**Hand-over note: joint motor, after the visit to the robot maker**

The customer builds large six-axis industrial robots. They want a servo motor with its pinion fitted, to drive one joint, with a holding brake and shaft feedback inside. It also ships to their depots as an exchange spare, so it must fit arms already in the field. They need 3,000 a year.

**Work**
- 8 N m continuous, 25 N m peak, 4,500 rpm, both ways
- No blower, 40 °C air
- With the power gone, the shaft holds 8 N m
- Bearings last 10,000 hours at full continuous torque and speed
- No more than 0.25 N m of unpowered ripple, because the path shows at creep speed

**Arm**
- Bore 95 H7, four M8 on a 145 mm circle, sealed on the flange face by a 104 x 2.5 O-ring
- Pinion: module 1.5, 20 degrees, 12 teeth, shift 0.3, face 15.5 mm, tip 39.5 mm ahead of the flange face
- Room behind the flange face: 250 mm long. Measured square from the axis: 80 mm on three sides, 115 mm on the fourth, where the harness arrives from the flange end
- One fitter lifts it: 12.5 kg at most

**Cabinet and harness**
- 600 V DC link; 24 V DC, plus or minus 10%, for the brake
- Their board reads a one-speed resolver (6 V, 5 kHz) and a thermistor loop
- Two nine-way plugs enter through a 45 x 21 mm opening; the harness plate is held by two M5 sleeve nuts 54 mm apart

**Surroundings**
Gear oil stands against the flange; outside there is metal dust and coolant splash. An oil leak must show from outside before it reaches the windings.

**Money and us**
This is a premium product: a stopped robot costs them more than the motor, so reliability comes before price. We are a motor builder with our own machining and winding. Assembly is by hand at benches, and we can't grind gear teeth after hardening.

---

## What the pinion does to the shaft

The pitch radius is 9 mm. At 25 N m the tooth force is 25 / 0.009 / cos 20° = 2.96 kN, acting 31.75 mm ahead of the flange face. The bearing centres lie 29 and 172 mm behind that face.

- Front bearing: 2.96 x (143 + 60.75) / 143 = 4.2 kN at peak, 1.35 kN at 8 N m
- Rear bearing: 1.26 kN at peak

A 6206 in front, with a dynamic rating of 19.5 kN, gives (19.5 / 1.35)³ = 3,010 million turns, or about 11,000 hours at 4,500 rpm. It locates the shaft. Handbooks add 10 to 30% to the force for teeth of ordinary accuracy: at 10% the life is 8,400 hours, and at 30% the target needs a rating of 24.4 kN, so a larger front bearing must go in. A 6203 at the rear floats against a wave spring, so the shaft can grow with heat. An O-ring keeps its outer ring from creeping.

## The main choices

| Choice | Taken | Rejected | Why |
|---|---|---|---|
| Pinion mounting | shank pressed into the shaft | pinion bored to fit over a journal | The root is 15.15 mm across. A 3 mm rim leaves a 9 mm journal: 175 MPa of shear at 25 N m, before bending |
| Winding | one coil on each tooth | coils spanning several teeth | Tooth coils stand 11 mm beyond the stack. Spanning coils cross each other there, and the front bearing's clamp screws leave 11.8 mm |
| Brake place | behind the winding | at the flange end | In front, a failed seal would wet the lining |
| Brake type | springs close it, a coil opens it | permanent magnets, cancelled by a coil | Coil current runs from 1.4 A (cold, 26.4 V) to 0.75 A (hot, 21.6 V). A cancelling field needs a narrow window |
| Housing | extruded section | casting | One degree of draft over 118.5 mm costs 2 mm a side |

## A pinion smaller than its shaft

The 14 mm shank has 0.035 mm of interference. At the loosest fit the pressure is about 119 MPa over 20.5 mm, so it holds 0.12 x 119 x π x 14 x 20.5 x 7 = 90 N m. An M5 screw backs it up. The weakest section is the shank's grinding relief, 13.4 mm across and bored 5.5. At its inner end, 9.75 mm from the middle of the teeth, 28.9 N m of bending gives 126 MPa and 25 N m of torque gives 54 MPa of shear, 157 MPa combined. The shaft's worst bending is about 70 MPa, beside the front bearing.

We can't grind hardened teeth, so they stay as hobbed, with 0.1 mm of backlash for quench distortion.

## Torque without a blower

The stator bore is 66 mm and the stack 65 mm long. A shear of 18 kPa in the air gap gives 18,000 x π x 0.066 x 0.065 x 0.033 = 8 N m; the peak needs 56 kPa. The currents are 6.7 and 21 A. At 1.2 N m per ampere and 471 rad/s the winding generates 1.2 x 471 / √3 = 326 V between lines, before its own voltage drop. The link can give 600 / √2 = 424 V.

Each coil holds 60 g of 1.06 mm wire, about 7.6 m. Four in series come to 0.9 ohm hot, so the copper loss is 3 x 6.7² x 0.9 = 120 W. With no fan, this must leave through the housing and the arm. Mineral-filled epoxy therefore fills the slots and beds the coil heads against the housing, which is shrunk on the stack by 0.2 mm. Aluminium outgrows steel by 0.0013 mm per degree on 116 mm, so the fit holds for another 150 degrees, to about 170 °C. At the loosest limits it lets go near 125 °C, and the resin is then the second hold.

## Smooth at creep speed

Twelve slots and eight poles cog every 15 degrees. The rotor is five packs, each turned 3 degrees further than the last, so their pulls cancel over one period. Glass tape bands the magnets and leaves 0.7 mm of running gap.

## Holding 8 N m on a sagging 24 V

Six springs, each 22.7 N/mm and compressed 5.4 mm, press with 735 N. The disc rubs on both faces from 58 to 74 mm across, a mean radius of 33 mm. At a friction of 0.28 it holds 2 x 0.28 x 735 x 0.033 = 13.6 N m; glazed to 0.17, 8.2 N m.

Stronger springs would hold more, but the hot coil must lift them at 21.6 V. Its pull is estimated at 780 N when wear has opened the gap from 0.2 to 0.3 mm, against 722 N of springs at that gap. So 0.3 mm is the wear limit, and the moving plate stays soft to carry flux.

Glazed and worn to that limit, the disc holds 2 x 0.17 x 722 x 0.033 = 8.1 N m, only 1% over the need, and an arm that sinks can crush someone. Before release the brake must get stronger springs and a larger coil that lifts them at 21.6 V, which may cost length and mass. A quarter to spare takes 10 / (2 x 0.17 x 0.033) = 890 N of springs at that gap, more than the present coil's 780 N. The new coil's wire, depth and heat, and the iron round it, have still to be worked out; a sample must then show its pull, hot and at 21.6 V.

## Oil must show before it harms

Two fluororubber lip seals run on a hardened 28 mm track. From the chamber between them a 4 mm drilling leads to a sight glass in the front shield, so oil past the first seal shows while the second still holds. Until then that one runs without oil at 6.6 m/s, so it needs a grease filling, not yet specified. O-rings seal the shields; flat gaskets seal box and cover.

## Pieces and how they are made

| Pieces | Material | Process | What it asks of the shape |
|---|---|---|---|
| Front and rear shields, connection box | aluminium A356 | gravity die-cast, machined | draft, 1.2 mm stock on fits |
| Rear cover | aluminium A380 | pressure die-cast | 3.2 mm wall, cored screw holes |
| Stator housing | aluminium 6061-T6 | sawn extrusion, bored | one section end to end |
| Laminations | M400-50A | progressive die | 0.5 mm strip, bonded |
| Shaft | 42CrMo4 | turned, hardened under the seals, ground | wheel run-outs |
| Pinion | 16MnCr5 | hobbed, case-hardened | only the shank ground |
| Brake body, pressure plate | S235 | turned; laser-cut, ground | soft magnetic path |
| Brake cover plate, hub | C45 | laser-cut, ground; turned, milled, broached | flat face; square drive |
| Friction disc | phenolic (bakelite) | moulded, faced, milled | thickness sets the gap |
| Slot liners; end insulators | PPSU; PPS-GF40 | die-cut, folded; moulded | 3 mm beyond the stack |
| Gaskets, mouth seal; grommet | NBR; silicone | die-cut, moulded; moulded | draft on mouldings |
| Plug brackets; resolver clamp | S355; 301 | stamped; laser-cut | flat blanks |
| Sight plug | brass C360 | turned | hexagon milled |
| Bearing clamp plate; balance plates | S355; 6061-T6 | laser-cut; turned | flat rings |
| Brake spacers; brake springs | 11SMnPb30; spring steel | turned; coiled | spacer length sets the gap |

Bearings, seals, magnets, resolver, plugs, brake coil and fasteners are bought.

## Seven leads through the rear shield

Three phase and two thermistor leads leave the resin in a row, pass outside the brake and cross the rear shield in a slit grommet. The brake's two leads join them there. Power and signals have separate keyed plugs under the cover, both pointing into the hood. Earth has its own screw on a bare face.

## Pinion first, seals after the rotor

Pressing the pinion takes about 0.12 x 165 MPa x π x 14 x 20.5 = 18 kN at the middle of the fit. The front bearing's static rating is about 11 kN, so the pinion goes into the bare shaft. Packs, hub, brake and rear bearing follow from the rear. The finished rotor then passes through the stator; the pinion, 21.9 mm over its tips, clears the 30 mm bearing bore. The rear shield slides on with the brake released. Both seals go in from the front over a thin sleeve, so they can be changed with the pinion in place. The resolver is timed before its clamp is tightened. Six screws open the cover to reach the plugs.

## Check against the brief

| Target | Verdict |
|---|---|
| 8 N m continuous, 40 °C, no blower | to be tested: 120 W of copper loss, plus iron loss at 300 Hz and seal friction, which must first be worked out |
| 25 N m peak | press fit holds 90 N m; fatigue at the notches of shank and shaft, and tooth stress, not shown and to be worked out; magnets and teeth to be tested |
| 4,500 rpm on 600 V | 326 V generated; voltage drop at 21 A to be calculated, then to be tested under load |
| Hold 8 N m | missed: 13.6 N m at a friction of 0.28, but glazed and with the gap worn, 8.1 N m, which is too thin; to be tested with the stronger springs |
| Release at 21.6 V | thin at the wear limit with the present coil; to be tested with the larger one |
| Bearings 10,000 h | missed: 8,400 h with 10% more tooth force; needs the larger front bearing; grease life in a hot motor to be tested |
| Ripple 0.25 N m | to be tested |
| Arm interfaces | met: 95 h7 pilot, four 9 mm holes on 145 mm, groove for the 104 x 2.5 ring; pinion as specified, tip at 24 + 15.5 = 39.5 mm |
| Cabinet board | met: one-speed resolver for 6 V, 5 kHz; three thermistors in series |
| Harness interfaces | met: M5 studs 2 x 27 = 54 mm apart; with 45 x 21 mm at the opening's face, draft would narrow it to 44.6 x 20.6 behind. The die's core is therefore 45.4 x 21.4 at the face, which leaves 45 x 21 at the narrow end; to be tested with their plugs |
| 250 mm long | met: 219 mm |
| 80 and 115 mm from the axis | met: 70.5 mm at the sight plug, 103.5 mm at the hood |
| 12.5 kg | met: design mass 10.5 kg; a tally of pieces gives about 11, to be tallied again with the larger brake coil and front bearing |
| Leak shows outside | to be tested; a small leak may wait until the arm turns the glass downward, and could pass the second seal unseen. The robot maker must say how the joint rests, so that the port can sit lowest |
| Dust and splash | to be tested |
| 3,000 a year; price | processes suit the volume; not costed |

The pinion stays open: unground flanks will be louder and wear sooner than ground ones. Their wear against the arm's gear must be estimated before release; if it's too fast, grinding must be bought in.

The model doesn't yet have the stronger brake springs, the larger brake coil or the larger front bearing; it still has the present ones.

design.py (build123d, millimetres) builds the pieces and their assembly, and ends with product, the parts list, where each made piece names the folder of its shop programs. Its other words: bodies: what moves as one, the first standing still; joins: how the copies of a body hold; joints: a tree, each at 0 in the pose drawn; after: joints that move first; stops: copies that meet at the end of a range; springs: their two ends; cables: drawn only; order: each copy with the way it comes from, and how far; show: about six seconds of the product at work; beside: lies by the product; part_of: the larger machine; in_place: wound, tied or threaded where it sits; yearly: how many are made in a year; spec: the ratings, loads, sizes and flows of such a product; drives: what moves each axis; tolerances: datums, sizes and fits that matter, by piece. Part 1 of 3:

FILE: design.py
"""Robot joint servo motor with pinion: 12 slots, 8 poles, spring-applied holding brake, resolver.

Each piece of the motor has the shaft's axis as its z, pointing to the rear, and the hood toward +y.
"""

import functools
import math

from build123d import *


# ---- Body: five sections in a row
HALF = 65  # half the width across flats
FLAT = 40.5  # half the width of a flat
FLUTE = 63  # from the axis to the floor of a corner flute
EDGE_R, FLUTE_R = 2.5, 6
FRONT_L, HOUSING_L, REAR_L, BOX_L, COVER_L = 36.5, 118.5, 15.5, 24, 23.5
SEAM = 0.5  # chamfer on the housing's ends
BOX_GASKET_T, COVER_GASKET_T, SQUEEZE = 1.2, 1, 0.2  # each loses so much when the metal faces meet
GASKET_STOP = (5.3, 9, BOX_GASKET_T - SQUEEZE)  # ISO 7092 M5, in the box gasket's holes
Z_HOUSING = FRONT_L
Z_REAR = Z_HOUSING + HOUSING_L
Z_BOX = Z_REAR + REAR_L + GASKET_STOP[2]
Z_COVER = Z_BOX + BOX_L
DRAFT, CORE_DRAFT = 1, 2  # die castings, outside and inside
STOCK, COVER_STOCK = 1.2, 0.8  # on machined faces: gravity die, and the cover's pressure die
ROOT_R = 2  # in cast corners
LEAD_IN = 0.5
CLEAR = {4: 4.5, 5: 5.5, 6: 6.6}  # clearance holes, ISO 273
PITCH = {4: 0.7, 5: 0.8, 6: 1, 8: 1, 14: 1.5}  # M8 and M14 are fine threads

# ---- Front shield
FLANGE_T, FLANGE_D, FLANGE_BLEND, FLANGE_EDGE_R = 12.5, 165, 6, 1.2
BOLT_CIRCLE, BOLT_D = 145, 9
PILOT_D, PILOT_H = 95, 10  # h7
RECESS_D, SEAL_HUB_D, RECESS_H = 76, 58, 4
FACE_RING = (104, 2.5)  # O-ring, bore and cord
FACE_GROOVE_W, FACE_GROOVE_H = 3.4, 1.9
Z_PORT = 11  # the sight port, and the parting of the die
PORT_M, PORT_FACE, PORT_FACE_D = 14, 64, 21
PORT_TAP, PORT_DRILL, PORT_WALL = 13, 15.5, 3
LEAK_D, Z_LEAK = 4, 7.5  # drilling from the port to the room between the seals
TIE = (35, 59.5)  # M6 body screws: along a flat, and from the axis
TIE_POCKET_W, FRONT_SEAT, REAR_SEAT = 13, 9.5, 9.5
SPIGOT_L, SPIGOT_PLAY = 6.5, 0.04
SPIGOT_CORD, SPIGOT_GROOVE_W, SPIGOT_GROOVE_H = 2, 2.8, 1.5
FRONT_REGISTER, REAR_REGISTER = 114, 117
FRONT_ROOM_D, REAR_ROOM_D = 106, 108
FRONT_WEB, FRONT_HUB_D, RIB_T = 5, 71, 4
OUTER_SEAL, INNER_SEAL = (28, 52, 7), (28, 47, 7)  # DIN 3760
Z_OUTER_SEAL, Z_INNER_SEAL = -8, 10
LEAK_ROOM_D, SEAL_STOP_D = 48, 42
FRONT_BEARING, REAR_BEARING = (30, 62, 16), (17, 40, 12)  # 6206 and 6203
Z_FRONT_BEARING, Z_REAR_BEARING = 21, 166
BEARING_NIP, RESOLVER_NIP = 0.15, 0.4  # a clamped ring stands so far out of its seat
BOND_GAP = 0.02  # for the adhesive that locks the front bearing's outer ring
CREEP_RING, CREEP_GROOVE = (39.5, 2), (43.4, 2.6)  # O-ring that keeps the floating bearing from creeping; its groove's floor and width
CLAMP_D, CLAMP_BORE, CLAMP_T, CLAMP_CIRCLE = 90, 55, 3, 78

# ---- Sight plug
PLUG_RING = (14.2, 20, 1.5)  # DIN 7603
PLUG_COLLAR_D, PLUG_COLLAR_H, PLUG_AF, PLUG_H = 20, 1.5, 16, 5
GLASS_D = 10
PLUG_L, PLUG_RELIEF, PLUG_BORE, GLASS_T, GLASS_SEAT = 12, 2.3, 8, 2, 2.5  # a thread as long as DIN 908's

# ---- Stator
STATOR_D, BORE_D, STACK_L, SHEET_T, Z_STACK = 116, 66, 65, 0.5, 54
STATOR_SHRINK = 0.2  # the housing goes on at 170 C and grips to that heat (125 C at the loosest limits); it reaches 120 C when the winding trips
SLOTS, TOOTH_W, TOOTH_FOOT = 12, 10, 36  # the last along a tooth, from the axis
SLOT_MOUTH, SLOT_LIP, SLOT_FLOOR, PUNCH_R = 3, 34.3, 50.5, 0.6
PIN_CIRCLE, PIN_HOLE_D, PEG_H = 107, 3, 3
LINER_T, LINER_R, LINER_SHORT = 0.25, 0.7, 0.2  # a liner wraps under the tooth tips, to so far short of the slot's mouth
OVERHANG = 3  # of the liners at both ends, inside the insulators' plates: the creepage path for a 600 V link
INSULATOR_D, INSULATOR_BORE, PAD_R, PAD_WALL = 112, 66.6, 1.5, 1.8  # the wire bends round PAD_R
INNER_FENCE, OUTER_FENCE, FENCE_GAP = (34.3, 36.2, 8), (51.3, 52.8, 9), 10  # from, to, height; a gap at each slot lets the wire out
COIL_FROM, COIL_TO, COIL_GAP = 36.5, 48.3, 1.2  # along a tooth; half of the winding needle's lane
PTC_D, PTC_L, PTC_HEIGHT, PTC_TEETH = 2.5, 6, 9.7, (60, 90, 120)  # one coil of each phase
SPLICE_D, SPLICE_L, SPLICE_Y, SPLICE_HEIGHT, STAR_AT = 3.6, 7, -52, 17, (54.7, 300)  # heights from the stack's end; radius and angle of the star point
BEDDED = 0.03  # the thermistors are tied hard against their coils, and the star point against its plate
RESIN_COVER, RESIN_STEP, RESIN_RIM, RESIN_LUG = 1.2, (52, 10), (49.5, 16), (26, 26)  # over the coils; radius and height under the front spigot and round the links; width and height round the splices
SHEETS = round(STACK_L / SHEET_T)
PAD_T = OVERHANG + PAD_R
Z_STACK_END = Z_STACK + STACK_L

# ---- Rotor
POLES, MAGNET_W, MAGNET_SEAT, MAGNET_D = 8, 20, 27, 64  # north and south face outward in turn; 21 A put 470 kA/m on the edges, which bear 630 at 150 C
PACKS = 5  # each stands a step further round, so that their cogging cancels
SKEW_STEP = 360 / math.lcm(SLOTS, POLES) / PACKS
PACK_SHEETS, PACK_L = SHEETS // PACKS, STACK_L / PACKS
CORE_D, CORE_BORE, VENT_CIRCLE, VENT_D, BAND_T = 59, 32, 43, 6, 0.3
BALANCE_D, BALANCE_T = 62, 4
CORE_PRESS, BALANCE_PRESS, BEARING_PRESS, PINION_PRESS = 0.06, 0.09, 0.005, 0.035
BALANCE_BORE = CORE_BORE + CORE_PRESS - BALANCE_PRESS

# ---- Shaft and pinion
Z_NOSE, PULLER_D, PULLER_L, NECK_D, NECK_L = -24, 27, 3, 24, 5  # a puller grips behind the nose's collar
Z_TRACK = (-12, 15)  # hardened under the seals' lips
COLLAR_D, HUB_SEAT_D, RESOLVER_STOP_D, TAIL_M, Z_TAIL = 38, 22, 15, 8, 208  # the hub's seat is also the 6203's shoulder, 21.2 at least
FRONT_CLIP, HUB_CLIP = (28.6, 1.6, 1.5), (21, 1.3, 1.2)  # DIN 471: groove, its width, ring
KEY_W, KEY_L, KEY_IN_SHAFT, KEY_IN_HUB = 6, 14, 3.5, 2.8  # DIN 6885 A
RELIEF_W, RELIEF_H, RELIEF_R = 2, 0.3, 0.5  # run-outs for the grinding wheel
MODULE, TEETH, SHIFT, PRESSURE_ANGLE, BACKLASH = 1.5, 12, 0.3, 20, 0.1  # the backlash takes up what the quench distorts; flanks hobbed and not ground
TEETH_L, TEETH_CHAMFER = 15.5, 1
SHANK_D, SHANK_L, SOCKET_L, Z_PINION_THREAD = 14, 24, 26, 15.5
HEAD_RECESS_D, HEAD_RECESS_L = 9, 7
TIP_D = MODULE * (TEETH + 2 + 2 * SHIFT)
ROOT_D = TIP_D - 4.5 * MODULE

# ---- Brake
BRAKE_D, BRAKE_BORE, BRAKE_L, BRAKE_CIRCLE, Z_BRAKE_BACK = 95, 26, 20, 83, 165
BRAKE_RIM_D, BRAKE_REGISTER_L, BRAKE_PLAY = 94, 10, 0.15
COIL_GROOVE = (49, 72, 15)  # inside, outside, depth
AIR_GAP, PRESSURE_T, DISC_T, BRAKE_COVER_T = 0.2, 4.7, 4, 2.7  # the plates are ground from 5 and 3 sheet
PRESSURE_BORE, BRAKE_COVER_BORE, DISC_D, DISC_STOCK = 40, 52, 74, 0.3
LINING_BORE, DISC_RELIEF = 58, 0.3  # only the disc's rim rubs: 8.3 N m at a friction of 0.17, 13.6 at 0.28
SPACER_D, SPACER_BORE, SPACER_PLAY = 7, 4.2, 0.5
SPRINGS, SPRING_D, SPRING_WIRE, SPRING_COILS, SPRING_FREE = 6, 8, 1.4, 6, 20.6  # 735 N in all, which the hot coil lifts until the gap has worn to 0.3
SPRING_POCKET_D, SPRING_POCKET_L = 8.4, 15
HUB_AF, HUB_D, HUB_L, HUB_LEAD, HUB_PLAY = 30, 38, 16, 2, 0.1  # the square clears the circlip at any angle, and rocks half a degree
DISC_CORNER_R = 3.2
HUB_REACH = 2.5  # through the disc and into the pressure plate's bore, so that no end play lets the plate land on it
BRAKE_LEAD_AT, BRAKE_LEAD_D = (0, -31), 6
Z_BRAKE_BODY = Z_BRAKE_BACK - BRAKE_L
Z_PRESSURE = Z_BRAKE_BODY - AIR_GAP - PRESSURE_T
Z_DISC = Z_PRESSURE - DISC_T
Z_HUB = Z_PRESSURE + HUB_REACH - HUB_L

# ---- Rear shield and resolver
BRAKE_RECESS, REAR_HUB_D, WAVE_H, WAVE_STOP_D = 3.5, 51.5, 1.9, 33
WAVE_PRESS = 0.2  # the wave spring is 3 high when free, and is drawn only so far into its seats
BOX_PILOT_D, BOX_PILOT_W, BOX_PILOT_H = 100, 3.5, 4
RESOLVER_D, RESOLVER_GAP_D, RESOLVER_BORE, RESOLVER_L, Z_RESOLVER = 37, 21, 10, 16, 182  # size 15
CAM_CIRCLE, CAM_D, CAM_FLAT, CAM_BORE, CAM_T = 47, 57, 26.5, 39, 0.8  # the clamp, a spring ring that presses with 270 N at 790 MPa; its flats pass the plug brackets
TONGUE_W, TONGUE_TIP, TONGUE_R = 8, 16.3, 1
WINDOW_W, WINDOW_FROM, WINDOW_TO = 24, 27.5, 52
GROMMET_T, GROMMET_WEB, GROMMET_GRIP, GROMMET_SLIT = 5, 2, 0.3, 1  # the leads snap in from the edge, with their contacts on
PAD_H, BOSS_D, EARTH_BOSS_D, EARTH_FACE_D = 5, 9, 11, 14
BRACKET_X, BRACKET_SCREWS, EARTH_AT, EARTH_ANGLE = 41, (8.5, 16.5), (20, -32), 15
PLUG_TURN = 30  # the plugs point into the hood, with 36 of straight room before each mouth for the harness's half
BRACKET_W, BRACKET_FOOT, BRACKET_H, BRACKET_T, BRACKET_R, SOCKET_HEIGHT = 28, 22, 32.5, 2, 3, 18.5
BRACKET_GAP = 8  # lets in the leads of a loaded plug
SOCKET_W, SOCKET_BACK, SOCKET_FRONT, SOCKET_PLAY, CONTACT_PITCH = 20, 13, 14, 0.4, 6

# ---- Connection box, hood and cover
BOX_PARTING, BOX_FLOOR = 12, 3.5
HOOD_REACH, HOOD_HALF, HOOD_KNEE, HOOD_UNDER, HOOD_EDGE_R = 39, 39, 81, 66, 3
HOOD_TOP_HALF, HOOD_TOP, COVER_TOP = 33, 103.5, 99.7
LOW_LEDGE, LOW_FLAT, LOW_FLUTE = 27.5, 36, 60  # the lower corners clear the body screws
MOUTH_W, MOUTH_H, MOUTH_Y, MOUTH_WALL = 45, 21, 84, 6
STUD_AT, STUD_L, STUD_OUT = (27, 80.5), 12, 5  # for the sleeve nuts of the harness's gland plate
RIM_T, RIM_W, RIM_GROOVE = 6.5, 5.5, 0.8
BOX_SCREW_AT = (16, 56)  # along a flat, and from the axis: two above, two below and one on each side
BOX_GASKET_W, EAR_W, EAR_R, EAR_ROOT_R = 5, 15, 7, 1.5  # the gasket is a narrow band, with an ear round each screw
COVER_SCREW_AT = [(29.5, -58.5), (58.5, 34), (32.5, 75)]  # right half
COVER_SEAT, COVER_WALL, COVER_ROUND, COVER_POCKET = 9, 3.2, 5.5, 6.2  # the last from a screw's axis to its pocket's wall
CROWN_R, CROWN_Y = 750, 10  # the cover's back is arched, highest at this y
ROOM_HALF, ROOM_FLUTE, ROOM_TOP, HOOD_FLOOR = 61.3, 56, 96, 71.5
REBATE_W, REBATE_PLAY, GASKET_OVERHANG = 2.4, 0.2, 0.8  # for the cover's gasket

# ---- Wiring
LINK_WIRE, PHASE_WIRE, BRAKE_WIRE, SIGNAL_WIRE, BEND = 1.8, 2.4, 1.5, 1.1, 3.6
PHASE_TEETH, COIL_END_AT = (300, 270, 240), 9.5  # each phase's first coil; a coil's ends, beside its fence
LINK_R, LINK_PITCH, LEAD_Y, Z_LINKS = 53.8, 1.9, -49.6, Z_STACK_END + OVERHANG + 1  # the links lie on the back of the fence, each phase on its own level
PHASE_X, THERMISTOR_X, BRAKE_X = (8.5, 4.5, 0.5), (-6, -8.5), (1.5, -1.5)  # where the leads pass the grommet

RING_AT, HEAT_LABEL_AT, SHOCK_LABEL_AT = (-108, -59), (-20, -104), (20, -113)
HEAT_LABEL, LABEL_LINER, SHOCK_LABEL, FILM_T = (35, 61), (38, 74), (23, 20), 0.2


# ---------------------------------------------------------------- outlines and hole patterns
def polar(radius, angle):
    return radius * math.cos(math.radians(angle)), radius * math.sin(math.radians(angle))


def turned(point, angle):
    c, s = polar(1, angle)
    return point[0] * c - point[1] * s, point[0] * s + point[1] * c, *point[2:]


def circle_of(diameter, count, start):
    return [polar(diameter / 2, start + k * 360 / count) for k in range(count)]


def mirrored(right):
    """A whole outline or pattern from its right half, which runs upward."""
    return right + [(-x, *rest) for x, *rest in reversed(right)]


def slope(angle):
    return math.tan(math.radians(angle))


def moved_in(corners, by):
    """Corners (x, y, radius), counter-clockwise, with every side moved inward."""
    out = []
    for a, b, c in zip(corners[-1:] + corners, corners, corners[1:] + corners[:1]):
        u, v = Vector(b[0] - a[0], b[1] - a[1]).normalized(), Vector(c[0] - b[0], c[1] - b[1]).normalized()
        step = (u + v) * (by / (1 + u.dot(v)))
        out.append((b[0] - step.Y, b[1] + step.X, b[2]))
    return out


def grown(corners, by):
    """The same, moved outward, with each rounding kept on its centre."""
    turns = [(b[0] - a[0]) * (c[1] - b[1]) - (b[1] - a[1]) * (c[0] - b[0]) for a, b, c in zip(corners[-1:] + corners, corners, corners[1:] + corners[:1])]
    return [(x, y, r + (by if turn > 0 else -by)) for (x, y, r), turn in zip(moved_in(corners, -by), turns)]


def outline(corners, z=0):
    """A sketch through corners (x, y, radius), across the axis at z."""
    with BuildSketch(Plane.XY.offset(z)) as sketch:
        with BuildLine():
            FilletPolyline(*[c[:2] for c in corners], radius=[c[2] for c in corners], close=True)
        make_face()
    return sketch.sketch


def oblong(x0, y0, x1, y1, radius):
    return [(x0, y0, radius), (x1, y0, radius), (x1, y1, radius), (x0, y1, radius)]


def section(points):
    """A sketch through points (radius, z), to revolve about the axis; a third number rounds that corner."""
    with BuildSketch(Plane.XZ) as sketch:
        with BuildLine():
            FilletPolyline(*[p[:2] for p in points], radius=[sum(p[2:]) for p in points], close=True)
        make_face()
    return sketch.sketch


def disc(diameter, z=0, at=((0, 0),)):
    with BuildSketch(Plane.XY.offset(z)) as sketch:
        with Locations(*at):
            Circle(diameter / 2)
    return sketch.sketch


def ring(inside, outside, z=0):
    with BuildSketch(Plane.XY.offset(z)) as sketch:
        Circle(outside / 2)
        Circle(inside / 2, mode=Mode.SUBTRACT)
    return sketch.sketch


def core_d(thread):
    return thread - PITCH[thread]


def tapped_hole(thread, depth):
    """A blind thread down from the origin, drilled three pitches deeper."""
    drilled = depth + 3 * PITCH[thread]
    with BuildPart() as hole:
        revolve(section([(0, 0), (thread / 2, 0), (thread / 2, -depth), (core_d(thread) / 2, -depth), (core_d(thread) / 2, -drilled), (0, -drilled - core_d(thread) / 2 * slope(20))]), Axis.Z)
    return hole.part


def from_rear(points, z):
    return [Location((x, y, z)) for x, y in points]


def from_front(points, z):
    return [Location((x, y, z), (180, 0, 0)) for x, y in points]


DIAGONAL = math.sqrt(2)
FLUTE_FOOT = FLUTE * DIAGONAL - FLAT
BODY = [turned(c, a) for a in range(0, 360, 90) for c in [(HALF, FLAT, EDGE_R), (FLUTE_FOOT, FLAT, FLUTE_R), (FLAT, FLUTE_FOOT, FLUTE_R), (FLAT, HALF, EDGE_R)]]
BOLT_HOLES = circle_of(BOLT_CIRCLE, 4, 45)
FRONT_TIES = [turned((-TIE[0], TIE[1]), a) for a in range(0, 360, 90)]  # pinwheel
REAR_TIES = mirrored([(TIE[1], -TIE[0]), (TIE[1], TIE[0])])
CLAMP_HOLES = circle_of(CLAMP_CIRCLE, 4, 45)
PIN_HOLES = circle_of(PIN_CIRCLE, 3, 90)
BRAKE_MOUNTS, BRAKE_POSTS, BRAKE_SPRINGS = circle_of(BRAKE_CIRCLE, 3, 90), circle_of(BRAKE_CIRCLE, 3, 30), circle_of(BRAKE_CIRCLE, SPRINGS, 0)
CAM_HOLES = circle_of(CAM_CIRCLE, 3, 90)
BRACKET_HOLES = mirrored([turned((BRACKET_X, -BRACKET_T - y), PLUG_TURN) for y in BRACKET_SCREWS])
BOX_HOLES = mirrored([(BOX_SCREW_AT[0], -BOX_SCREW_AT[1]), (BOX_SCREW_AT[1], -BOX_SCREW_AT[0]), BOX_SCREW_AT])
COVER_HOLES = mirrored(COVER_SCREW_AT)
STUD_HOLES = mirrored([STUD_AT])
WINDOW = oblong(-WINDOW_W / 2, -WINDOW_TO, WINDOW_W / 2, -WINDOW_FROM, 2)
TIE_TAP, CLAMP_TAP, CAM_TAP, BOX_TAP, COVER_TAP, STUD_TAP, BRAKE_TAP, PINION_TAP = 16, 9, 10.5, 9.5, 12.5, 8, 10, 8.5


def box_outline(top):
    low = LOW_FLUTE * DIAGONAL
    return mirrored([(LOW_FLAT, -HALF, EDGE_R), (LOW_FLAT, LOW_FLAT - low, FLUTE_R), (low - LOW_LEDGE, -LOW_LEDGE, 2), (HALF, -LOW_LEDGE, EDGE_R),
                     (HALF, FLAT, EDGE_R), (FLUTE_FOOT, FLAT, FLUTE_R), (HOOD_HALF, FLUTE * DIAGONAL - HOOD_HALF, FLUTE_R), (HOOD_HALF, HOOD_KNEE, 20), (HOOD_TOP_HALF, top, 4)])


ROOM_CORNER = ROOM_FLUTE * DIAGONAL - ROOM_HALF
ROOM_HOOD = HOOD_HALF - 4
RIB_X, RIB_FROM, RIB_TO = COVER_SCREW_AT[2][0] - COVER_POCKET, COVER_SCREW_AT[2][1] - COVER_POCKET, COVER_SCREW_AT[2][1] + COVER_POCKET
HOOD_ROOM_TOP = [(RIB_X, RIB_TO, 3), (ROOM_HOOD - 0.5, RIB_TO, 2.5), (HOOD_TOP_HALF - 3, ROOM_TOP, 2.5)]
BOX_ROOM = mirrored([(ROOM_CORNER, -ROOM_HALF, 6), (ROOM_HALF, -ROOM_CORNER, 6), (ROOM_HALF, ROOM_CORNER, 6), (ROOM_HOOD, ROOM_FLUTE * DIAGONAL - ROOM_HOOD, 6),
                     (ROOM_HOOD, RIB_FROM, 2.5), (RIB_X, RIB_FROM, 3), *HOOD_ROOM_TOP])
COVER_BACK = moved_in(box_outline(COVER_TOP), (BOX_L - BOX_PARTING) * slope(DRAFT))  # the joint face of box and cover


# ---------------------------------------------------------------- front shield
def flange_outline():
    with BuildSketch(Plane.XY.offset(Z_PORT)) as sketch:
        Rectangle(2 * HALF, 2 * HALF)
        Circle(FLANGE_D / 2, mode=Mode.INTERSECT)
        fillet(sketch.vertices(), FLANGE_BLEND)
    return sketch.sketch


def spigot(register, way):
    """Joint face, spigot and O-ring groove as (radius, z) from the joint face; way is the side that it stands on."""
    r, land = (register - SPIGOT_PLAY) / 2, (SPIGOT_L - SPIGOT_GROOVE_W) / 2 - 0.25
    floor = register / 2 - SPIGOT_GROOVE_H
    return [(x, way * z) for x, z in [(r, 0), (r, land), (floor, land), (floor, land + SPIGOT_GROOVE_W), (r, land + SPIGOT_GROOVE_W), (r, SPIGOT_L - LEAD_IN), (r - LEAD_IN, SPIGOT_L)]]


Z_SPIGOT_RING, SPIGOT_LANDS = (SPIGOT_L - 0.5) / 2, (1, SPIGOT_L - 1)
Z_FRONT_HUB = Z_FRONT_BEARING + FRONT_BEARING[2] - BEARING_NIP
Z_SEAL_STOP = Z_INNER_SEAL + INNER_SEAL[2]
Z_BEARING_RELIEF = Z_FRONT_BEARING - 2
SEAL_BORES = [(OUTER_SEAL[1] / 2 + LEAD_IN, -PILOT_H), (OUTER_SEAL[1] / 2, -PILOT_H + 1.5), (OUTER_SEAL[1] / 2, Z_OUTER_SEAL + OUTER_SEAL[2]), (LEAK_ROOM_D / 2, Z_OUTER_SEAL + OUTER_SEAL[2]),
              (LEAK_ROOM_D / 2, Z_INNER_SEAL - 1.5), (INNER_SEAL[1] / 2, Z_INNER_SEAL), (INNER_SEAL[1] / 2, Z_SEAL_STOP), (SEAL_STOP_D / 2, Z_SEAL_STOP), (SEAL_STOP_D / 2, Z_BEARING_RELIEF)]
FRONT_SEAT_D = FRONT_BEARING[1] + BOND_GAP
FRONT_BEARING_BORE = [(FRONT_SEAT_D / 2 + LEAD_IN, Z_FRONT_HUB), (FRONT_SEAT_D / 2, Z_FRONT_HUB - LEAD_IN), (FRONT_SEAT_D / 2, Z_FRONT_BEARING),
                      (CLAMP_BORE / 2, Z_FRONT_BEARING), (CLAMP_BORE / 2, Z_BEARING_RELIEF)]
PILOT = [(PILOT_D / 2 - 1, -PILOT_H), (PILOT_D / 2, -PILOT_H + 1), (PILOT_D / 2, 0)]
PORT_PLANE = Plane((-PORT_FACE, 0, Z_PORT), x_dir=(0, 0, 1), z_dir=(-1, 0, 0))


@functools.cache
def front_shield_casting():
    nose, back, hub_end, k = -PILOT_H - STOCK, FRONT_L + SPIGOT_L + STOCK, Z_FRONT_HUB + STOCK, slope(CORE_DRAFT)
    hub, room, floor = FRONT_HUB_D / 2, FRONT_ROOM_D / 2, RECESS_H - PILOT_H
    deep = floor + FRONT_WEB
    with BuildPart() as flange:
        extrude(flange_outline(), amount=FLANGE_T - Z_PORT)
        fillet(flange.edges().group_by(Axis.Z)[-1], FLANGE_EDGE_R)
    with BuildPart() as root:  # the flutes blend into the flange's back
        extrude(disc(2 * FLANGE_D, Z_PORT), amount=FLANGE_T - Z_PORT)
        extrude(outline(BODY, Z_PORT), amount=FLANGE_T, taper=DRAFT)
        fillet([e for e in root.edges().group_by(Axis.Z)[2] if e.length < FLANGE_D], ROOT_R)
        extrude(offset(flange_outline(), -FLANGE_EDGE_R, mode=Mode.PRIVATE), amount=FLANGE_T, taper=5 * CORE_DRAFT, mode=Mode.INTERSECT)
    with BuildPart() as casting:
        extrude(flange_outline(), amount=-Z_PORT - STOCK, taper=DRAFT)
        extrude(outline(BODY, Z_PORT), amount=FRONT_L + STOCK - Z_PORT, taper=DRAFT)
        add([flange.part, root.part])
        extrude(disc(PILOT_D + 3 * STOCK, -STOCK), amount=-PILOT_H, taper=1.5 * DRAFT)
        extrude(disc(FRONT_REGISTER + 3 * STOCK, FRONT_L + STOCK), amount=SPIGOT_L, taper=CORE_DRAFT)
        # recess between pilot and seal hub
        revolve(section([(SEAL_HUB_D / 2, nose), (RECESS_D / 2, nose), (RECESS_D / 2 - 0.4, floor, 1.5), (SEAL_HUB_D / 2 + 0.4, floor, 1.5)]), Axis.Z, mode=Mode.SUBTRACT)
        # room round the bearing hub
        revolve(section([(0, back), (0, hub_end), (hub, hub_end), (hub + (hub_end - deep) * k, deep, ROOT_R), (PILOT_D / 2 - FRONT_WEB, deep, ROOT_R), (PILOT_D / 2 - 2, FRONT_WEB + 1, ROOT_R),
                         (room - (back - FRONT_WEB - 1) * k, FRONT_WEB + 1, ROOT_R), (room, back)]), Axis.Z, mode=Mode.SUBTRACT)
        # ribs with the clamp plate's bosses, and the rib and boss that carry the sight port
        for angle in range(45, 360, 90):
            extrude(outline([turned(c, angle) for c in oblong(hub - 2, -RIB_T / 2 - 1, room + 1, RIB_T / 2 + 1, 0)], deep - 1), amount=FRONT_L - SPIGOT_L - deep, taper=CORE_DRAFT)
        extrude(disc(BOSS_D + 2, deep - 1, CLAMP_HOLES), amount=hub_end - deep + 1, taper=1.5 * DRAFT)
        extrude(outline(oblong(-room - 1, -LEAK_D, 2 - hub, LEAK_D, 0), deep - 1), amount=Z_PORT + 2 - deep, taper=CORE_DRAFT)
        boss = PORT_M / 2 + PORT_WALL
        extrude(outline(oblong(-room - 3, -boss, PORT_DRILL + PORT_WALL - PORT_FACE, boss, PORT_WALL), FRONT_WEB), amount=Z_PORT + boss - FRONT_WEB, taper=CORE_DRAFT)
        # cored bores
        revolve(section([(0, nose), (OUTER_SEAL[1] / 2 - STOCK, nose), (OUTER_SEAL[1] / 2 - STOCK - 0.3, SEAL_BORES[2][1] - STOCK), (LEAK_ROOM_D / 2 - STOCK, SEAL_BORES[2][1] - STOCK),
                         (INNER_SEAL[1] / 2 - STOCK - 0.2, Z_SEAL_STOP - STOCK), (SEAL_STOP_D / 2 - STOCK, Z_SEAL_STOP - STOCK), (SEAL_STOP_D / 2 - STOCK - 0.1, Z_BEARING_RELIEF + STOCK),
                         (CLAMP_BORE / 2 - STOCK - 0.1, Z_BEARING_RELIEF + STOCK), (CLAMP_BORE / 2 - STOCK, Z_FRONT_BEARING + STOCK), (FRONT_BEARING[1] / 2 - STOCK - 0.4, Z_FRONT_BEARING + STOCK),
                         (FRONT_BEARING[1] / 2 - STOCK + 0.1, hub_end), (0, hub_end)]), Axis.Z, mode=Mode.SUBTRACT)
        # pockets for the body screws' heads
        pocket = oblong(-TIE[0] - TIE_POCKET_W / 2, TIE[1] - TIE_POCKET_W / 2 + 0.5, -TIE[0] + TIE_POCKET_W / 2, HALF + 10, 5.5)
        for angle in range(0, 360, 90):
            extrude(outline([turned(c, angle) for c in pocket], -STOCK), amount=FRONT_SEAT + STOCK, taper=CORE_DRAFT, mode=Mode.SUBTRACT)
    return casting.part


def make_front_shield():
    far = FLANGE_D
    with BuildPart() as shield:
        add(front_shield_casting())
        # pilot, flange face and the two seal bores
        revolve(section([(0, -PILOT_H - STOCK), (far, -PILOT_H - STOCK), (far, 0), *PILOT[::-1], *SEAL_BORES, (0, Z_BEARING_RELIEF)]), Axis.Z, mode=Mode.SUBTRACT)
        extrude(ring(FACE_RING[0], FACE_RING[0] + 2 * FACE_GROOVE_W), amount=FACE_GROOVE_H, mode=Mode.SUBTRACT)
        # spigot, joint face and bearing seat
        end = FRONT_L + SPIGOT_L
        revolve(section([(far, FRONT_L), *[(r, FRONT_L + z) for r, z in spigot(FRONT_REGISTER, 1)], (0, end), (0, end + STOCK), (far, end + STOCK)]), Axis.Z, mode=Mode.SUBTRACT)
        revolve(section([(0, end), (CLAMP_D / 2 + 1, end), (CLAMP_D / 2 + 1, Z_FRONT_HUB), *FRONT_BEARING_BORE, (0, Z_BEARING_RELIEF)]), Axis.Z, mode=Mode.SUBTRACT)
        with Locations(*from_front(BOLT_HOLES, 0)):
            CounterSinkHole(BOLT_D / 2, BOLT_D / 2 + LEAD_IN, FLANGE_T, 90)
        extrude(disc(CLEAR[6], FRONT_SEAT, FRONT_TIES), amount=FRONT_L - FRONT_SEAT, mode=Mode.SUBTRACT)
        with Locations(*from_rear(CLAMP_HOLES, Z_FRONT_HUB)):
            add(tapped_hole(4, CLAMP_TAP), mode=Mode.SUBTRACT)
        # sight port: spot face, thread and the drilling to the room between the seals
        with BuildSketch(PORT_PLANE):
            Circle(PORT_FACE_D / 2)
        extrude(amount=HALF - PORT_FACE, mode=Mode.SUBTRACT)
        with Locations(PORT_PLANE):
            Hole(PORT_M / 2, PORT_TAP)
            Hole(core_d(PORT_M) / 2, PORT_DRILL)
            with Locations((Z_LEAK - Z_PORT, 0)):
                Hole(LEAK_D / 2, PORT_FACE - SEAL_STOP_D / 2)
    return shield.part


PLUG_CORNER, PLUG_NECK_D = PLUG_AF / math.sqrt(3), PORT_M - 2
PLUG_SHANK = [(PORT_M / 2 - 1, -PLUG_L), (PORT_M / 2, 1 - PLUG_L), (PORT_M / 2, 0), (PLUG_COLLAR_D / 2, 0), (PLUG_COLLAR_D / 2, PLUG_COLLAR_H)]
PLUG_HEAD = [(PLUG_CORNER - 1.6, PLUG_H), (PLUG_CORNER - 0.4, PLUG_H - 1.2), (PLUG_CORNER - 0.4, PLUG_COLLAR_H)]
GLASS_BORE = [(GLASS_D / 2 + 0.3, PLUG_H), (GLASS_D / 2 + 0.05, PLUG_H - 0.25), (GLASS_D / 2 + 0.05, PLUG_H - GLASS_SEAT), (PLUG_BORE / 2, PLUG_H - GLASS_SEAT)]


def make_sight_plug():
    with BuildPart() as plug:
        revolve(section([(PLUG_BORE / 2, -PLUG_L), *PLUG_SHANK, *PLUG_HEAD[::-1], *GLASS_BORE]), Axis.Z)
        extrude(ring(PLUG_NECK_D, PLUG_COLLAR_D), amount=-PLUG_RELIEF, mode=Mode.SUBTRACT)
        with BuildSketch(Plane.XY.offset(PLUG_COLLAR_H)):
            Circle(PLUG_COLLAR_D / 2)
            RegularPolygon(PLUG_CORNER, 6, mode=Mode.SUBTRACT)
        extrude(amount=PLUG_H, mode=Mode.SUBTRACT)
    return plug.part


def make_clamp_plate():
    with BuildPart() as plate:
        extrude(ring(CLAMP_BORE, CLAMP_D), amount=CLAMP_T)
        with Locations(*CLAMP_HOLES):
            Hole(CLEAR[4] / 2)
    return plate.part


# ---------------------------------------------------------------- stator
HOUSING_BORE = [(REAR_REGISTER / 2 + LEAD_IN, HOUSING_L), (REAR_REGISTER / 2, HOUSING_L - 1.2), (REAR_REGISTER / 2, Z_STACK_END + 4 - Z_HOUSING), (STATOR_D / 2, Z_STACK_END + 2 - Z_HOUSING),
                (STATOR_D / 2, Z_STACK - Z_HOUSING), (FRONT_REGISTER / 2, Z_STACK - Z_HOUSING), (FRONT_REGISTER / 2, 1.2), (FRONT_REGISTER / 2 + LEAD_IN, 0)]


def make_stator_housing():
    with BuildPart() as housing:
        extrude(outline(BODY), amount=HOUSING_L)
        chamfer(housing.edges().group_by(Axis.Z)[0] + housing.edges().group_by(Axis.Z)[-1], SEAM)
        revolve(section([(0, HOUSING_L), *HOUSING_BORE, (0, 0)]), Axis.Z, mode=Mode.SUBTRACT)
        with Locations(*from_front(FRONT_TIES, 0), *from_rear(REAR_TIES, HOUSING_L)):
            add(tapped_hole(6, TIE_TAP), mode=Mode.SUBTRACT)
    return housing.part


HALF_PITCH = 180 / SLOTS
SLOT_SHOULDER = turned((-TOOTH_W / 2, TOOTH_FOOT), -HALF_PITCH)
SLOT_HEEL = (SLOT_SHOULDER[0] + (SLOT_FLOOR - SLOT_SHOULDER[1]) * slope(HALF_PITCH), SLOT_FLOOR)
SLOT = mirrored([(SLOT_MOUTH / 2, BORE_D / 2 - 2, PUNCH_R), (SLOT_MOUTH / 2, SLOT_LIP, PUNCH_R), (*SLOT_SHOULDER, PUNCH_R), (*SLOT_HEEL, PUNCH_R)])  # on the y axis, between two teeth
TOOTH_ANGLES = [k * 360 / SLOTS for k in range(SLOTS)]


def make_stator_lamination():
    with BuildPart() as sheet:
        with BuildSketch():
            Circle((STATOR_D + STATOR_SHRINK) / 2)
            Circle(BORE_D / 2, mode=Mode.SUBTRACT)
            with PolarLocations(0, SLOTS, HALF_PITCH):
                add(outline(SLOT), mode=Mode.SUBTRACT)
            with Locations(*PIN_HOLES):
                Circle(PIN_HOLE_D / 2, mode=Mode.SUBTRACT)
        extrude(amount=SHEET_T)
    return sheet.part


SHOULDER_ANGLE = math.degrees(math.atan2(SLOT_SHOULDER[1] - SLOT_LIP, SLOT_SHOULDER[0] - SLOT_MOUTH / 2))
LINER_TIP = (SLOT_MOUTH / 2 + LINER_SHORT, SLOT_LIP + LINER_SHORT * slope(SHOULDER_ANGLE))
LINER_OUTSIDE = mirrored([(*LINER_TIP, 0), (*SLOT_SHOULDER, LINER_R), (*SLOT_HEEL, LINER_R)])
LINER_INSIDE = grown(LINER_OUTSIDE, -LINER_T)[1:3]  # shoulder and heel of the right half
LINER_LIP = [tip + across for tip, across in zip(LINER_TIP, polar(LINER_T, SHOULDER_ANGLE + 90))]
LINER_SECTION, LINER_L = LINER_OUTSIDE + mirrored([(*LINER_LIP, 0), *LINER_INSIDE])[::-1], STACK_L + 2 * OVERHANG


def make_slot_liner():
    with BuildPart() as liner:
        extrude(outline(LINER_SECTION), amount=LINER_L, dir=(0, 0, 1))
    return liner.part


@functools.cache
def insulator_top():
    """What stands on an insulator's plate: a round-edged pad and two fences for each coil."""
    (near, far, low), (inside, outside, high) = INNER_FENCE, OUTER_FENCE
    with BuildSketch(Plane.XY.offset(OVERHANG)) as fences:
        add(ring(2 * inside, 2 * outside))
        with PolarLocations(inside, SLOTS, HALF_PITCH):
            Rectangle(FENCE_GAP, FENCE_GAP, mode=Mode.SUBTRACT)
    with BuildPart() as top:
        extrude(fences.sketch, amount=high - OVERHANG, taper=DRAFT)
        for angle in TOOTH_ANGLES:
            extrude(outline([turned(c, angle) for c in oblong(near, -TOOTH_W / 2, far, TOOTH_W / 2, 0)], OVERHANG), amount=low - OVERHANG, taper=DRAFT)
            with BuildSketch(Plane((*polar(far - LEAD_IN, angle), OVERHANG), x_dir=(*polar(1, angle + 90), 0), z_dir=(*polar(1, angle), 0))):
                SlotOverall(TOOTH_W, 2 * PAD_R)
                split(bisect_by=Plane.XZ, keep=Keep.BOTTOM)
            extrude(amount=inside - far + 2 * LEAD_IN)
    return top.part


def make_end_insulator():
    with BuildPart() as insulator:
        with BuildSketch():  # its openings carry the slots on, round the liners' ends
            add(ring(INSULATOR_BORE, INSULATOR_D))
            with PolarLocations(0, SLOTS, HALF_PITCH):
                add(outline(SLOT), mode=Mode.SUBTRACT)
        extrude(amount=OVERHANG)
        add(insulator_top())
        with BuildSketch():  # the pads are cored from below
            with PolarLocations((TOOTH_FOOT + OUTER_FENCE[0]) / 2, SLOTS):
                RectangleRounded(OUTER_FENCE[0] - TOOTH_FOOT - PAD_WALL, TOOTH_W - 2 * PAD_WALL, 1)
        extrude(amount=PAD_T - PAD_WALL, taper=CORE_DRAFT, mode=Mode.SUBTRACT)
        extrude(disc(PIN_HOLE_D - 0.2, 0, PIN_HOLES), amount=-PEG_H, taper=DRAFT)
    return insulator.part


COIL_WINDOW = (TOOTH_W + 2 * LINER_T + 0.02, STACK_L + 2 * PAD_T)


def coil_build(along):
    """How thick a coil is wound, so far along its tooth."""
    return along * slope(HALF_PITCH) - COIL_GAP - COIL_WINDOW[0] / 2


@functools.cache
def coil_outside():
    with BuildPart() as coil:
        for along in (COIL_FROM, COIL_TO):
            with BuildSketch(Plane.XZ.offset(-along)):
                RectangleRounded(*(size + 2 * coil_build(along) for size in COIL_WINDOW), coil_build(along) + PAD_R)
        loft(ruled=True)
    return coil.part


def make_coil():
    with BuildPart() as coil:
        add(coil_outside())
        with BuildSketch(Plane.XZ.offset(-COIL_FROM)):
            RectangleRounded(*COIL_WINDOW, PAD_R)
        extrude(amount=COIL_FROM - COIL_TO, mode=Mode.SUBTRACT)
    return coil.part


def bead(diameter, length):
    with BuildPart() as body:
        Cylinder(diameter / 2, length, rotation=(0, 90, 0))
        fillet(body.edges().filter_by(GeomType.CIRCLE), 0.6)
    return body.part


def make_thermistor():
    return bead(PTC_D, PTC_L)


def make_splice():
    return bead(SPLICE_D, SPLICE_L)


PTC_Y, Z_PTC = COIL_TO + PTC_D / 2 - BEDDED, Z_STACK_END + PTC_HEIGHT
Z_SPLICE, Z_STAR = Z_STACK_END + SPLICE_HEIGHT, Z_STACK_END + OVERHANG + SPLICE_D / 2 - BEDDED
COIL_PLACES = [Location((0, 0, Z_STACK + STACK_L / 2), (0, 0, a)) for a in TOOTH_ANGLES]
INSULATOR_PLACES = [Location((0, 0, Z_STACK), (0, 180, 0)), Location((0, 0, Z_STACK_END))]
PTC_PLACES = [Location((*turned((0, PTC_Y), a), Z_PTC), (0, 0, a)) for a in PTC_TEETH]
SPLICE_PLACES = [*[Location((x, SPLICE_Y, Z_SPLICE + SPLICE_L / 2), (0, 90, 0)) for x in PHASE_X], Location((*polar(*STAR_AT), Z_STAR), (0, 0, STAR_AT[1] + 90))]


def make_potting():
    """Resin, cast round a mandrel in the bore. It fills the slots, and beds coils, links, splices and thermistors against the housing."""
    bore, (step_r, step_h), (rim_r, rim_h) = INSULATOR_BORE / 2, RESIN_STEP, RESIN_RIM
    low, high = (PAD_T + coil_build(along) + RESIN_COVER for along in (COIL_FROM, COIL_TO))
    head = [(bore, low), (COIL_FROM, low), (COIL_TO, high)]
    front = [*head, (step_r, high), (step_r, step_h), (FRONT_REGISTER / 2, step_h), (FRONT_REGISTER / 2, 0), (INSULATOR_D / 2, 0), (INSULATOR_D / 2, OVERHANG), (bore, OVERHANG)]
    rear = [*head, (rim_r, high), (rim_r, rim_h), (REAR_REGISTER / 2, rim_h), *[(r, Z_HOUSING + z - Z_STACK_END) for r, z in HOUSING_BORE[2:4]], (STATOR_D / 2, 0), *front[-3:]]
    slot = mirrored([(SLOT_MOUTH / 2, bore, 0), (SLOT_MOUTH / 2, SLOT_LIP + LINER_T / polar(1, SHOULDER_ANGLE)[0], 0), *LINER_INSIDE])
    with BuildPart() as resin:
        revolve(section([(r, Z_STACK - h) for r, h in front]), Axis.Z)
        revolve(section([(r, Z_STACK_END + h) for r, h in rear]), Axis.Z)
        with BuildSketch(Plane.XY.offset(Z_STACK - OVERHANG)):
            with PolarLocations(0, SLOTS, HALF_PITCH):
                add(outline(slot))
        extrude(amount=LINER_L)
        with BuildSketch(Plane.XY.offset(Z_STACK_END + rim_h)):  # the lug stands the five leads in a row, in line with the rear shield's window
            add(ring(2 * rim_r, REAR_REGISTER))
            Rectangle(RESIN_LUG[0], HALF, align=(Align.CENTER, Align.MAX), mode=Mode.INTERSECT)
        extrude(amount=RESIN_LUG[1] - rim_h)
        for wire_d, xs in ((PHASE_WIRE, PHASE_X), (SIGNAL_WIRE, THERMISTOR_X)):
            extrude(disc(wire_d, Z_SPLICE + SPLICE_L / 2, [(x, SPLICE_Y) for x in xs]), amount=SPLICE_L, mode=Mode.SUBTRACT)
        for places, bedded in ((COIL_PLACES, coil_outside()), (INSULATOR_PLACES, insulator_top()), (PTC_PLACES, make_thermistor()), (SPLICE_PLACES, make_splice())):
            with Locations(*places):
                add(bedded, mode=Mode.SUBTRACT)
    return resin.part


# ---------------------------------------------------------------- rotor
Z_COLLAR = Z_FRONT_BEARING + FRONT_BEARING[2]
Z_CORE_SEAT = Z_STACK - BALANCE_T
Z_TAIL_THREAD = Z_RESOLVER + RESOLVER_L - 1
Z_KEY = Z_HUB + HUB_L / 2
SEAL_D = OUTER_SEAL[0]
FRONT_JOURNAL, REAR_JOURNAL, CORE_SEAT_D = FRONT_BEARING[0] + BEARING_PRESS, REAR_BEARING[0] + BEARING_PRESS, CORE_BORE + CORE_PRESS
HUB_JOURNAL, RESOLVER_JOURNAL = HUB_SEAT_D - 0.02, RESOLVER_BORE - 0.02
Z_NECK = Z_NOSE + PULLER_L
Z_SEAL_SEAT = Z_NECK + NECK_L
SHAFT_FRONT = [(PULLER_D / 2 - LEAD_IN, Z_NOSE), (PULLER_D / 2, Z_NOSE + LEAD_IN), (PULLER_D / 2, Z_SEAL_SEAT), (SEAL_D / 2, Z_SEAL_SEAT + 1.5), (SEAL_D / 2, Z_SEAL_STOP - 1.5),
               (FRONT_JOURNAL / 2, Z_SEAL_STOP), (FRONT_JOURNAL / 2, Z_COLLAR), (COLLAR_D / 2 - LEAD_IN, Z_COLLAR), (COLLAR_D / 2, Z_COLLAR + LEAD_IN), (COLLAR_D / 2, Z_CORE_SEAT)]
SHAFT_REAR = [(CORE_SEAT_D / 2, Z_CORE_SEAT), (CORE_SEAT_D / 2, Z_HUB - 1.5), (CORE_SEAT_D / 2 - LEAD_IN, Z_HUB), (HUB_JOURNAL / 2, Z_HUB), (HUB_JOURNAL / 2, Z_REAR_BEARING - 0.3), (HUB_JOURNAL / 2 - 0.3, Z_REAR_BEARING),
              (REAR_JOURNAL / 2, Z_REAR_BEARING), (REAR_JOURNAL / 2, Z_RESOLVER - 3.5), (RESOLVER_STOP_D / 2, Z_RESOLVER - 1.5), (RESOLVER_STOP_D / 2, Z_RESOLVER),
              (RESOLVER_JOURNAL / 2, Z_RESOLVER), (RESOLVER_JOURNAL / 2, Z_TAIL_THREAD - LEAD_IN), (RESOLVER_JOURNAL / 2 - LEAD_IN, Z_TAIL_THREAD), (TAIL_M / 2, Z_TAIL_THREAD), (TAIL_M / 2, Z_TAIL - 0.7), (TAIL_M / 2 - 0.7, Z_TAIL)]
SHAFT_GROOVES = [(NECK_D, Z_NECK, NECK_L), (FRONT_CLIP[0], Z_FRONT_BEARING - FRONT_CLIP[1], FRONT_CLIP[1]), (FRONT_BEARING[0] - 2 * RELIEF_H, Z_COLLAR - RELIEF_W, RELIEF_W),  # floor, from, width
                 (HUB_CLIP[0], Z_HUB + HUB_L, HUB_CLIP[1]), (REAR_BEARING[0] - 2 * RELIEF_H, Z_REAR_BEARING, RELIEF_W), (TAIL_M - 1.5, Z_TAIL_THREAD, RELIEF_W)]
SHAFT_SOCKET = [(SHANK_D / 2 + LEAD_IN, Z_NOSE), (SHANK_D / 2, Z_NOSE + LEAD_IN), (SHANK_D / 2, Z_NOSE + SOCKET_L)]
TAIL_CENTRE_D = 3


def make_shaft():
    """z = 0 lies in the flange face."""
    with BuildPart() as shaft:
        revolve(section([(0, Z_NOSE + SOCKET_L), *SHAFT_SOCKET[::-1], *SHAFT_FRONT, *SHAFT_REAR, (TAIL_CENTRE_D / 2, Z_TAIL), (0, Z_TAIL - TAIL_CENTRE_D / 2 / slope(30))]), Axis.Z)
        for floor, z, width in SHAFT_GROOVES:
            extrude(ring(floor, COLLAR_D, z), amount=width, mode=Mode.SUBTRACT)
        with BuildSketch(Plane.XZ.offset(KEY_IN_SHAFT - HUB_SEAT_D / 2)):  # keyway
            with Locations((0, Z_KEY)):
                SlotOverall(KEY_L, KEY_W, rotation=90)
        extrude(amount=-KEY_W, mode=Mode.SUBTRACT)
        extrude(disc(CLEAR[5], Z_NOSE), amount=Z_PINION_THREAD - Z_NOSE, mode=Mode.SUBTRACT)
        with Locations(*from_front([(0, 0)], Z_PINION_THREAD)):
            add(tapped_hole(5, PINION_TAP), mode=Mode.SUBTRACT)
    return shaft.part


SHANK_JOURNAL = SHANK_D + PINION_PRESS
PINION_BLANK = [(SHANK_D / 2 - LEAD_IN, SHANK_L), (SHANK_JOURNAL / 2, SHANK_L - 1.5), (SHANK_JOURNAL / 2, 0), (TIP_D / 2 - TEETH_CHAMFER, 0), (TIP_D / 2, -TEETH_CHAMFER),
                (TIP_D / 2, TEETH_CHAMFER - TEETH_L), (TIP_D / 2 - TEETH_CHAMFER, -TEETH_L)]
PINION_RELIEF = oblong(SHANK_D / 2 - RELIEF_H, 0, TIP_D, RELIEF_W, RELIEF_R)

def tooth_gap():
    """The gap between two involute teeth, on the x axis."""
    pitch_r, alpha = MODULE * TEETH / 2, math.radians(PRESSURE_ANGLE)
    base = pitch_r * math.cos(alpha)
    half_gap = (MODULE * (math.pi / 2 - 2 * SHIFT * math.tan(alpha)) + BACKLASH) / (2 * pitch_r) - (math.tan(alpha) - alpha)
    radii = [base + (TIP_D / 2 + 0.6 - base) * (k / 5) ** 1.5 for k in range(6)]
    flank = [polar(r, math.degrees(half_gap + math.tan(math.acos(base / r)) - math.acos(base / r))) for r in radii]
    with BuildSketch() as gap:
        with BuildLine():
            for side in (1, -1):
                Spline(*[(x, side * y) for x, y in flank])
            (x, y), (tip_x, tip_y) = flank[0], flank[-1]
            FilletPolyline((x, y), (ROOT_D / 2, 0.9 * y), (ROOT_D / 2, -0.9 * y), (x, -y), radius=0.3 * MODULE)
            Line((tip_x, tip_y), (tip_x, -tip_y))
        make_face()
    return gap.sketch


def make_pinion():
    """z = 0 lies in the shaft's nose."""
    with BuildPart() as pinion:
        revolve(section([(0, SHANK_L), *PINION_BLANK, (0, -TEETH_L)]), Axis.Z)
        revolve(section(PINION_RELIEF), Axis.Z, mode=Mode.SUBTRACT)
        with BuildSketch():
            with PolarLocations(0, TEETH, 180 / TEETH):
                add(tooth_gap())
        extrude(amount=-TEETH_L, mode=Mode.SUBTRACT)
        with Locations(*from_front([(0, 0)], -TEETH_L)):
            CounterBoreHole(CLEAR[5] / 2, HEAD_RECESS_D / 2, HEAD_RECESS_L)
    return pinion.part


MAGNET_POCKET = oblong(MAGNET_SEAT, -MAGNET_W / 2 - 0.1, MAGNET_D / 2 + 1, MAGNET_W / 2 + 0.1, 0)
VENTS = circle_of(VENT_CIRCLE, POLES, 0)


def make_rotor_lamination():
    with BuildPart() as sheet:
        with BuildSketch():
            Circle(CORE_D / 2)
            with PolarLocations(0, POLES):
                add(outline(MAGNET_POCKET), mode=Mode.SUBTRACT)
            Circle(CORE_BORE / 2, mode=Mode.SUBTRACT)
            with Locations(*VENTS):
                Circle(VENT_D / 2, mode=Mode.SUBTRACT)
        extrude(amount=SHEET_T)
    return sheet.part


def make_magnet():
    with BuildPart() as magnet:
        with BuildSketch():
            Circle(MAGNET_D / 2)
            add(outline(oblong(MAGNET_SEAT, -MAGNET_W / 2, MAGNET_D, MAGNET_W / 2, 0)), mode=Mode.INTERSECT)
        extrude(amount=PACK_L)
    return magnet.part


def make_magnet_band():
    with BuildPart() as band:
        extrude(ring(MAGNET_D, MAGNET_D + 2 * BAND_T), amount=STACK_L)
    return band.part


def make_balance_plate():
    with BuildPart() as plate:
        extrude(ring(BALANCE_BORE, BALANCE_D), amount=BALANCE_T)
        chamfer(plate.edges().filter_by(GeomType.CIRCLE), LEAD_IN)
    return plate.part


# ---------------------------------------------------------------- brake
def make_brake_body():
    with BuildPart() as body:
        extrude(ring(BRAKE_BORE, BRAKE_D - BRAKE_PLAY, BRAKE_L), amount=-BRAKE_REGISTER_L)
        extrude(ring(BRAKE_BORE, BRAKE_RIM_D), amount=BRAKE_L - BRAKE_REGISTER_L)
        ends = body.edges().filter_by(GeomType.CIRCLE).group_by(Axis.Z)
        chamfer(ends[0] + ends[-1], LEAD_IN)
        extrude(ring(*COIL_GROOVE[:2]), amount=COIL_GROOVE[2], mode=Mode.SUBTRACT)
        extrude(disc(SPRING_POCKET_D, 0, BRAKE_SPRINGS), amount=SPRING_POCKET_L, mode=Mode.SUBTRACT)
        extrude(disc(BRAKE_LEAD_D, COIL_GROOVE[2], [BRAKE_LEAD_AT]), amount=BRAKE_L, mode=Mode.SUBTRACT)
        with Locations(*from_front(BRAKE_POSTS, 0)):
            add(tapped_hole(4, BRAKE_TAP), mode=Mode.SUBTRACT)
        with Locations(*from_rear(BRAKE_MOUNTS, BRAKE_L)):
            add(tapped_hole(5, BRAKE_TAP), mode=Mode.SUBTRACT)
    return body.part


def make_brake_coil():
    with BuildPart() as coil:
        extrude(ring(COIL_GROOVE[0] + 0.3, COIL_GROOVE[1] - 0.3), amount=COIL_GROOVE[2] - 0.5)
        fillet(coil.edges().filter_by(GeomType.CIRCLE), 1)
    return coil.part


def make_brake_spring():
    with BuildPart() as spring:
        extrude(ring(SPRING_D - 2 * SPRING_WIRE, SPRING_D), amount=SPRING_POCKET_L + AIR_GAP)
    return spring.part


SPACER_L = AIR_GAP + PRESSURE_T + DISC_T
PRESSURE_NOTCH = oblong(BRAKE_CIRCLE / 2 - (SPACER_D + SPACER_PLAY) / 2, -(SPACER_D + SPACER_PLAY) / 2, BRAKE_D / 2 + SPACER_D, (SPACER_D + SPACER_PLAY) / 2, SPACER_D / 2)


def make_brake_spacer():
    with BuildPart() as spacer:
        extrude(ring(SPACER_BORE, SPACER_D), amount=SPACER_L)
    return spacer.part


def make_pressure_plate():
    with BuildPart() as plate:
        with BuildSketch():
            add(ring(PRESSURE_BORE, BRAKE_D))
            with PolarLocations(0, 3, 30):
                add(outline(PRESSURE_NOTCH), mode=Mode.SUBTRACT)
        extrude(amount=PRESSURE_T)
    return plate.part


def make_brake_cover_plate():
    with BuildPart() as plate:
        extrude(ring(BRAKE_COVER_BORE, BRAKE_D), amount=BRAKE_COVER_T)
        with Locations(*BRAKE_POSTS):
            Hole(CLEAR[4] / 2)
    return plate.part


def square(across, radius):
    return [(*polar(across / DIAGONAL, a), radius) for a in range(0, 360, 90)]


DISC_HOLE = square(HUB_AF + HUB_PLAY, DISC_CORNER_R)


def friction_disc_moulding():
    thick = DISC_T + 2 * DISC_STOCK
    with BuildPart() as blank:
        extrude(disc(DISC_D, -DISC_STOCK), amount=thick, taper=DRAFT)
        for z, way in ((DISC_RELIEF, -1), (DISC_T - DISC_RELIEF, 1)):
            extrude(disc(LINING_BORE - 2 * DISC_RELIEF, z), amount=way * (DISC_RELIEF + DISC_STOCK), taper=-45, mode=Mode.SUBTRACT)
        extrude(outline(moved_in(DISC_HOLE, DISC_STOCK), DISC_T), amount=-DISC_T, taper=DRAFT, mode=Mode.SUBTRACT)
    return blank.part


def make_friction_disc():
    with BuildPart() as lining:
        add(friction_disc_moulding())
        extrude(disc(BRAKE_D), amount=DISC_T, mode=Mode.INTERSECT)  # faced to the thickness that sets the air gap
        extrude(outline(DISC_HOLE), amount=DISC_T, mode=Mode.SUBTRACT)  # milled straight, to bear on its whole depth
    return lining.part


HUB_BLANK = [(HUB_AF / 2 - LEAD_IN, HUB_L), (HUB_D / 2, HUB_L - HUB_LEAD), (HUB_D / 2, 0)]


def make_brake_hub():
    with BuildPart() as hub:
        revolve(section([(HUB_SEAT_D / 2 + LEAD_IN, 0), (HUB_SEAT_D / 2, LEAD_IN), (HUB_SEAT_D / 2, HUB_L), *HUB_BLANK]), Axis.Z)
        extrude(outline(square(HUB_AF, 0)), amount=HUB_L, mode=Mode.INTERSECT)
        extrude(outline(oblong(-KEY_W / 2, 0, KEY_W / 2, HUB_SEAT_D / 2 + KEY_IN_HUB, 0)), amount=HUB_L, mode=Mode.SUBTRACT)
    return hub.part


# ---------------------------------------------------------------- rear shield
BRAKE_SEAT = Z_BRAKE_BACK - Z_REAR
WAVE_SEAT = Z_REAR_BEARING + REAR_BEARING[2] + WAVE_H - Z_REAR
RESOLVER_SEAT = Z_RESOLVER - Z_REAR
REAR_HUB_END = RESOLVER_SEAT + RESOLVER_L - RESOLVER_NIP
PAD_TOP = REAR_L + PAD_H
Z_CREEP_RING = Z_REAR_BEARING + REAR_BEARING[2] / 2
CREEP_GROOVE_FROM = Z_CREEP_RING - Z_REAR - CREEP_GROOVE[1] / 2
REAR_BORES = [(BRAKE_D / 2 + LEAD_IN, BRAKE_SEAT - BRAKE_RECESS), (BRAKE_D / 2, BRAKE_SEAT - BRAKE_RECESS + LEAD_IN), (BRAKE_D / 2, BRAKE_SEAT), (REAR_BEARING[1] / 2 + LEAD_IN, BRAKE_SEAT), (REAR_BEARING[1] / 2, BRAKE_SEAT + LEAD_IN),
              (REAR_BEARING[1] / 2, WAVE_SEAT), (WAVE_STOP_D / 2, WAVE_SEAT), (WAVE_STOP_D / 2, RESOLVER_SEAT)]
RESOLVER_SOCKET = [(RESOLVER_D / 2 + LEAD_IN, REAR_HUB_END), (RESOLVER_D / 2, REAR_HUB_END - LEAD_IN), (RESOLVER_D / 2, RESOLVER_SEAT)]
BOX_PILOT = [((BOX_PILOT_D - 0.1) / 2 - LEAD_IN, REAR_L + BOX_PILOT_H), ((BOX_PILOT_D - 0.1) / 2, REAR_L + BOX_PILOT_H - LEAD_IN), ((BOX_PILOT_D - 0.1) / 2, REAR_L)]
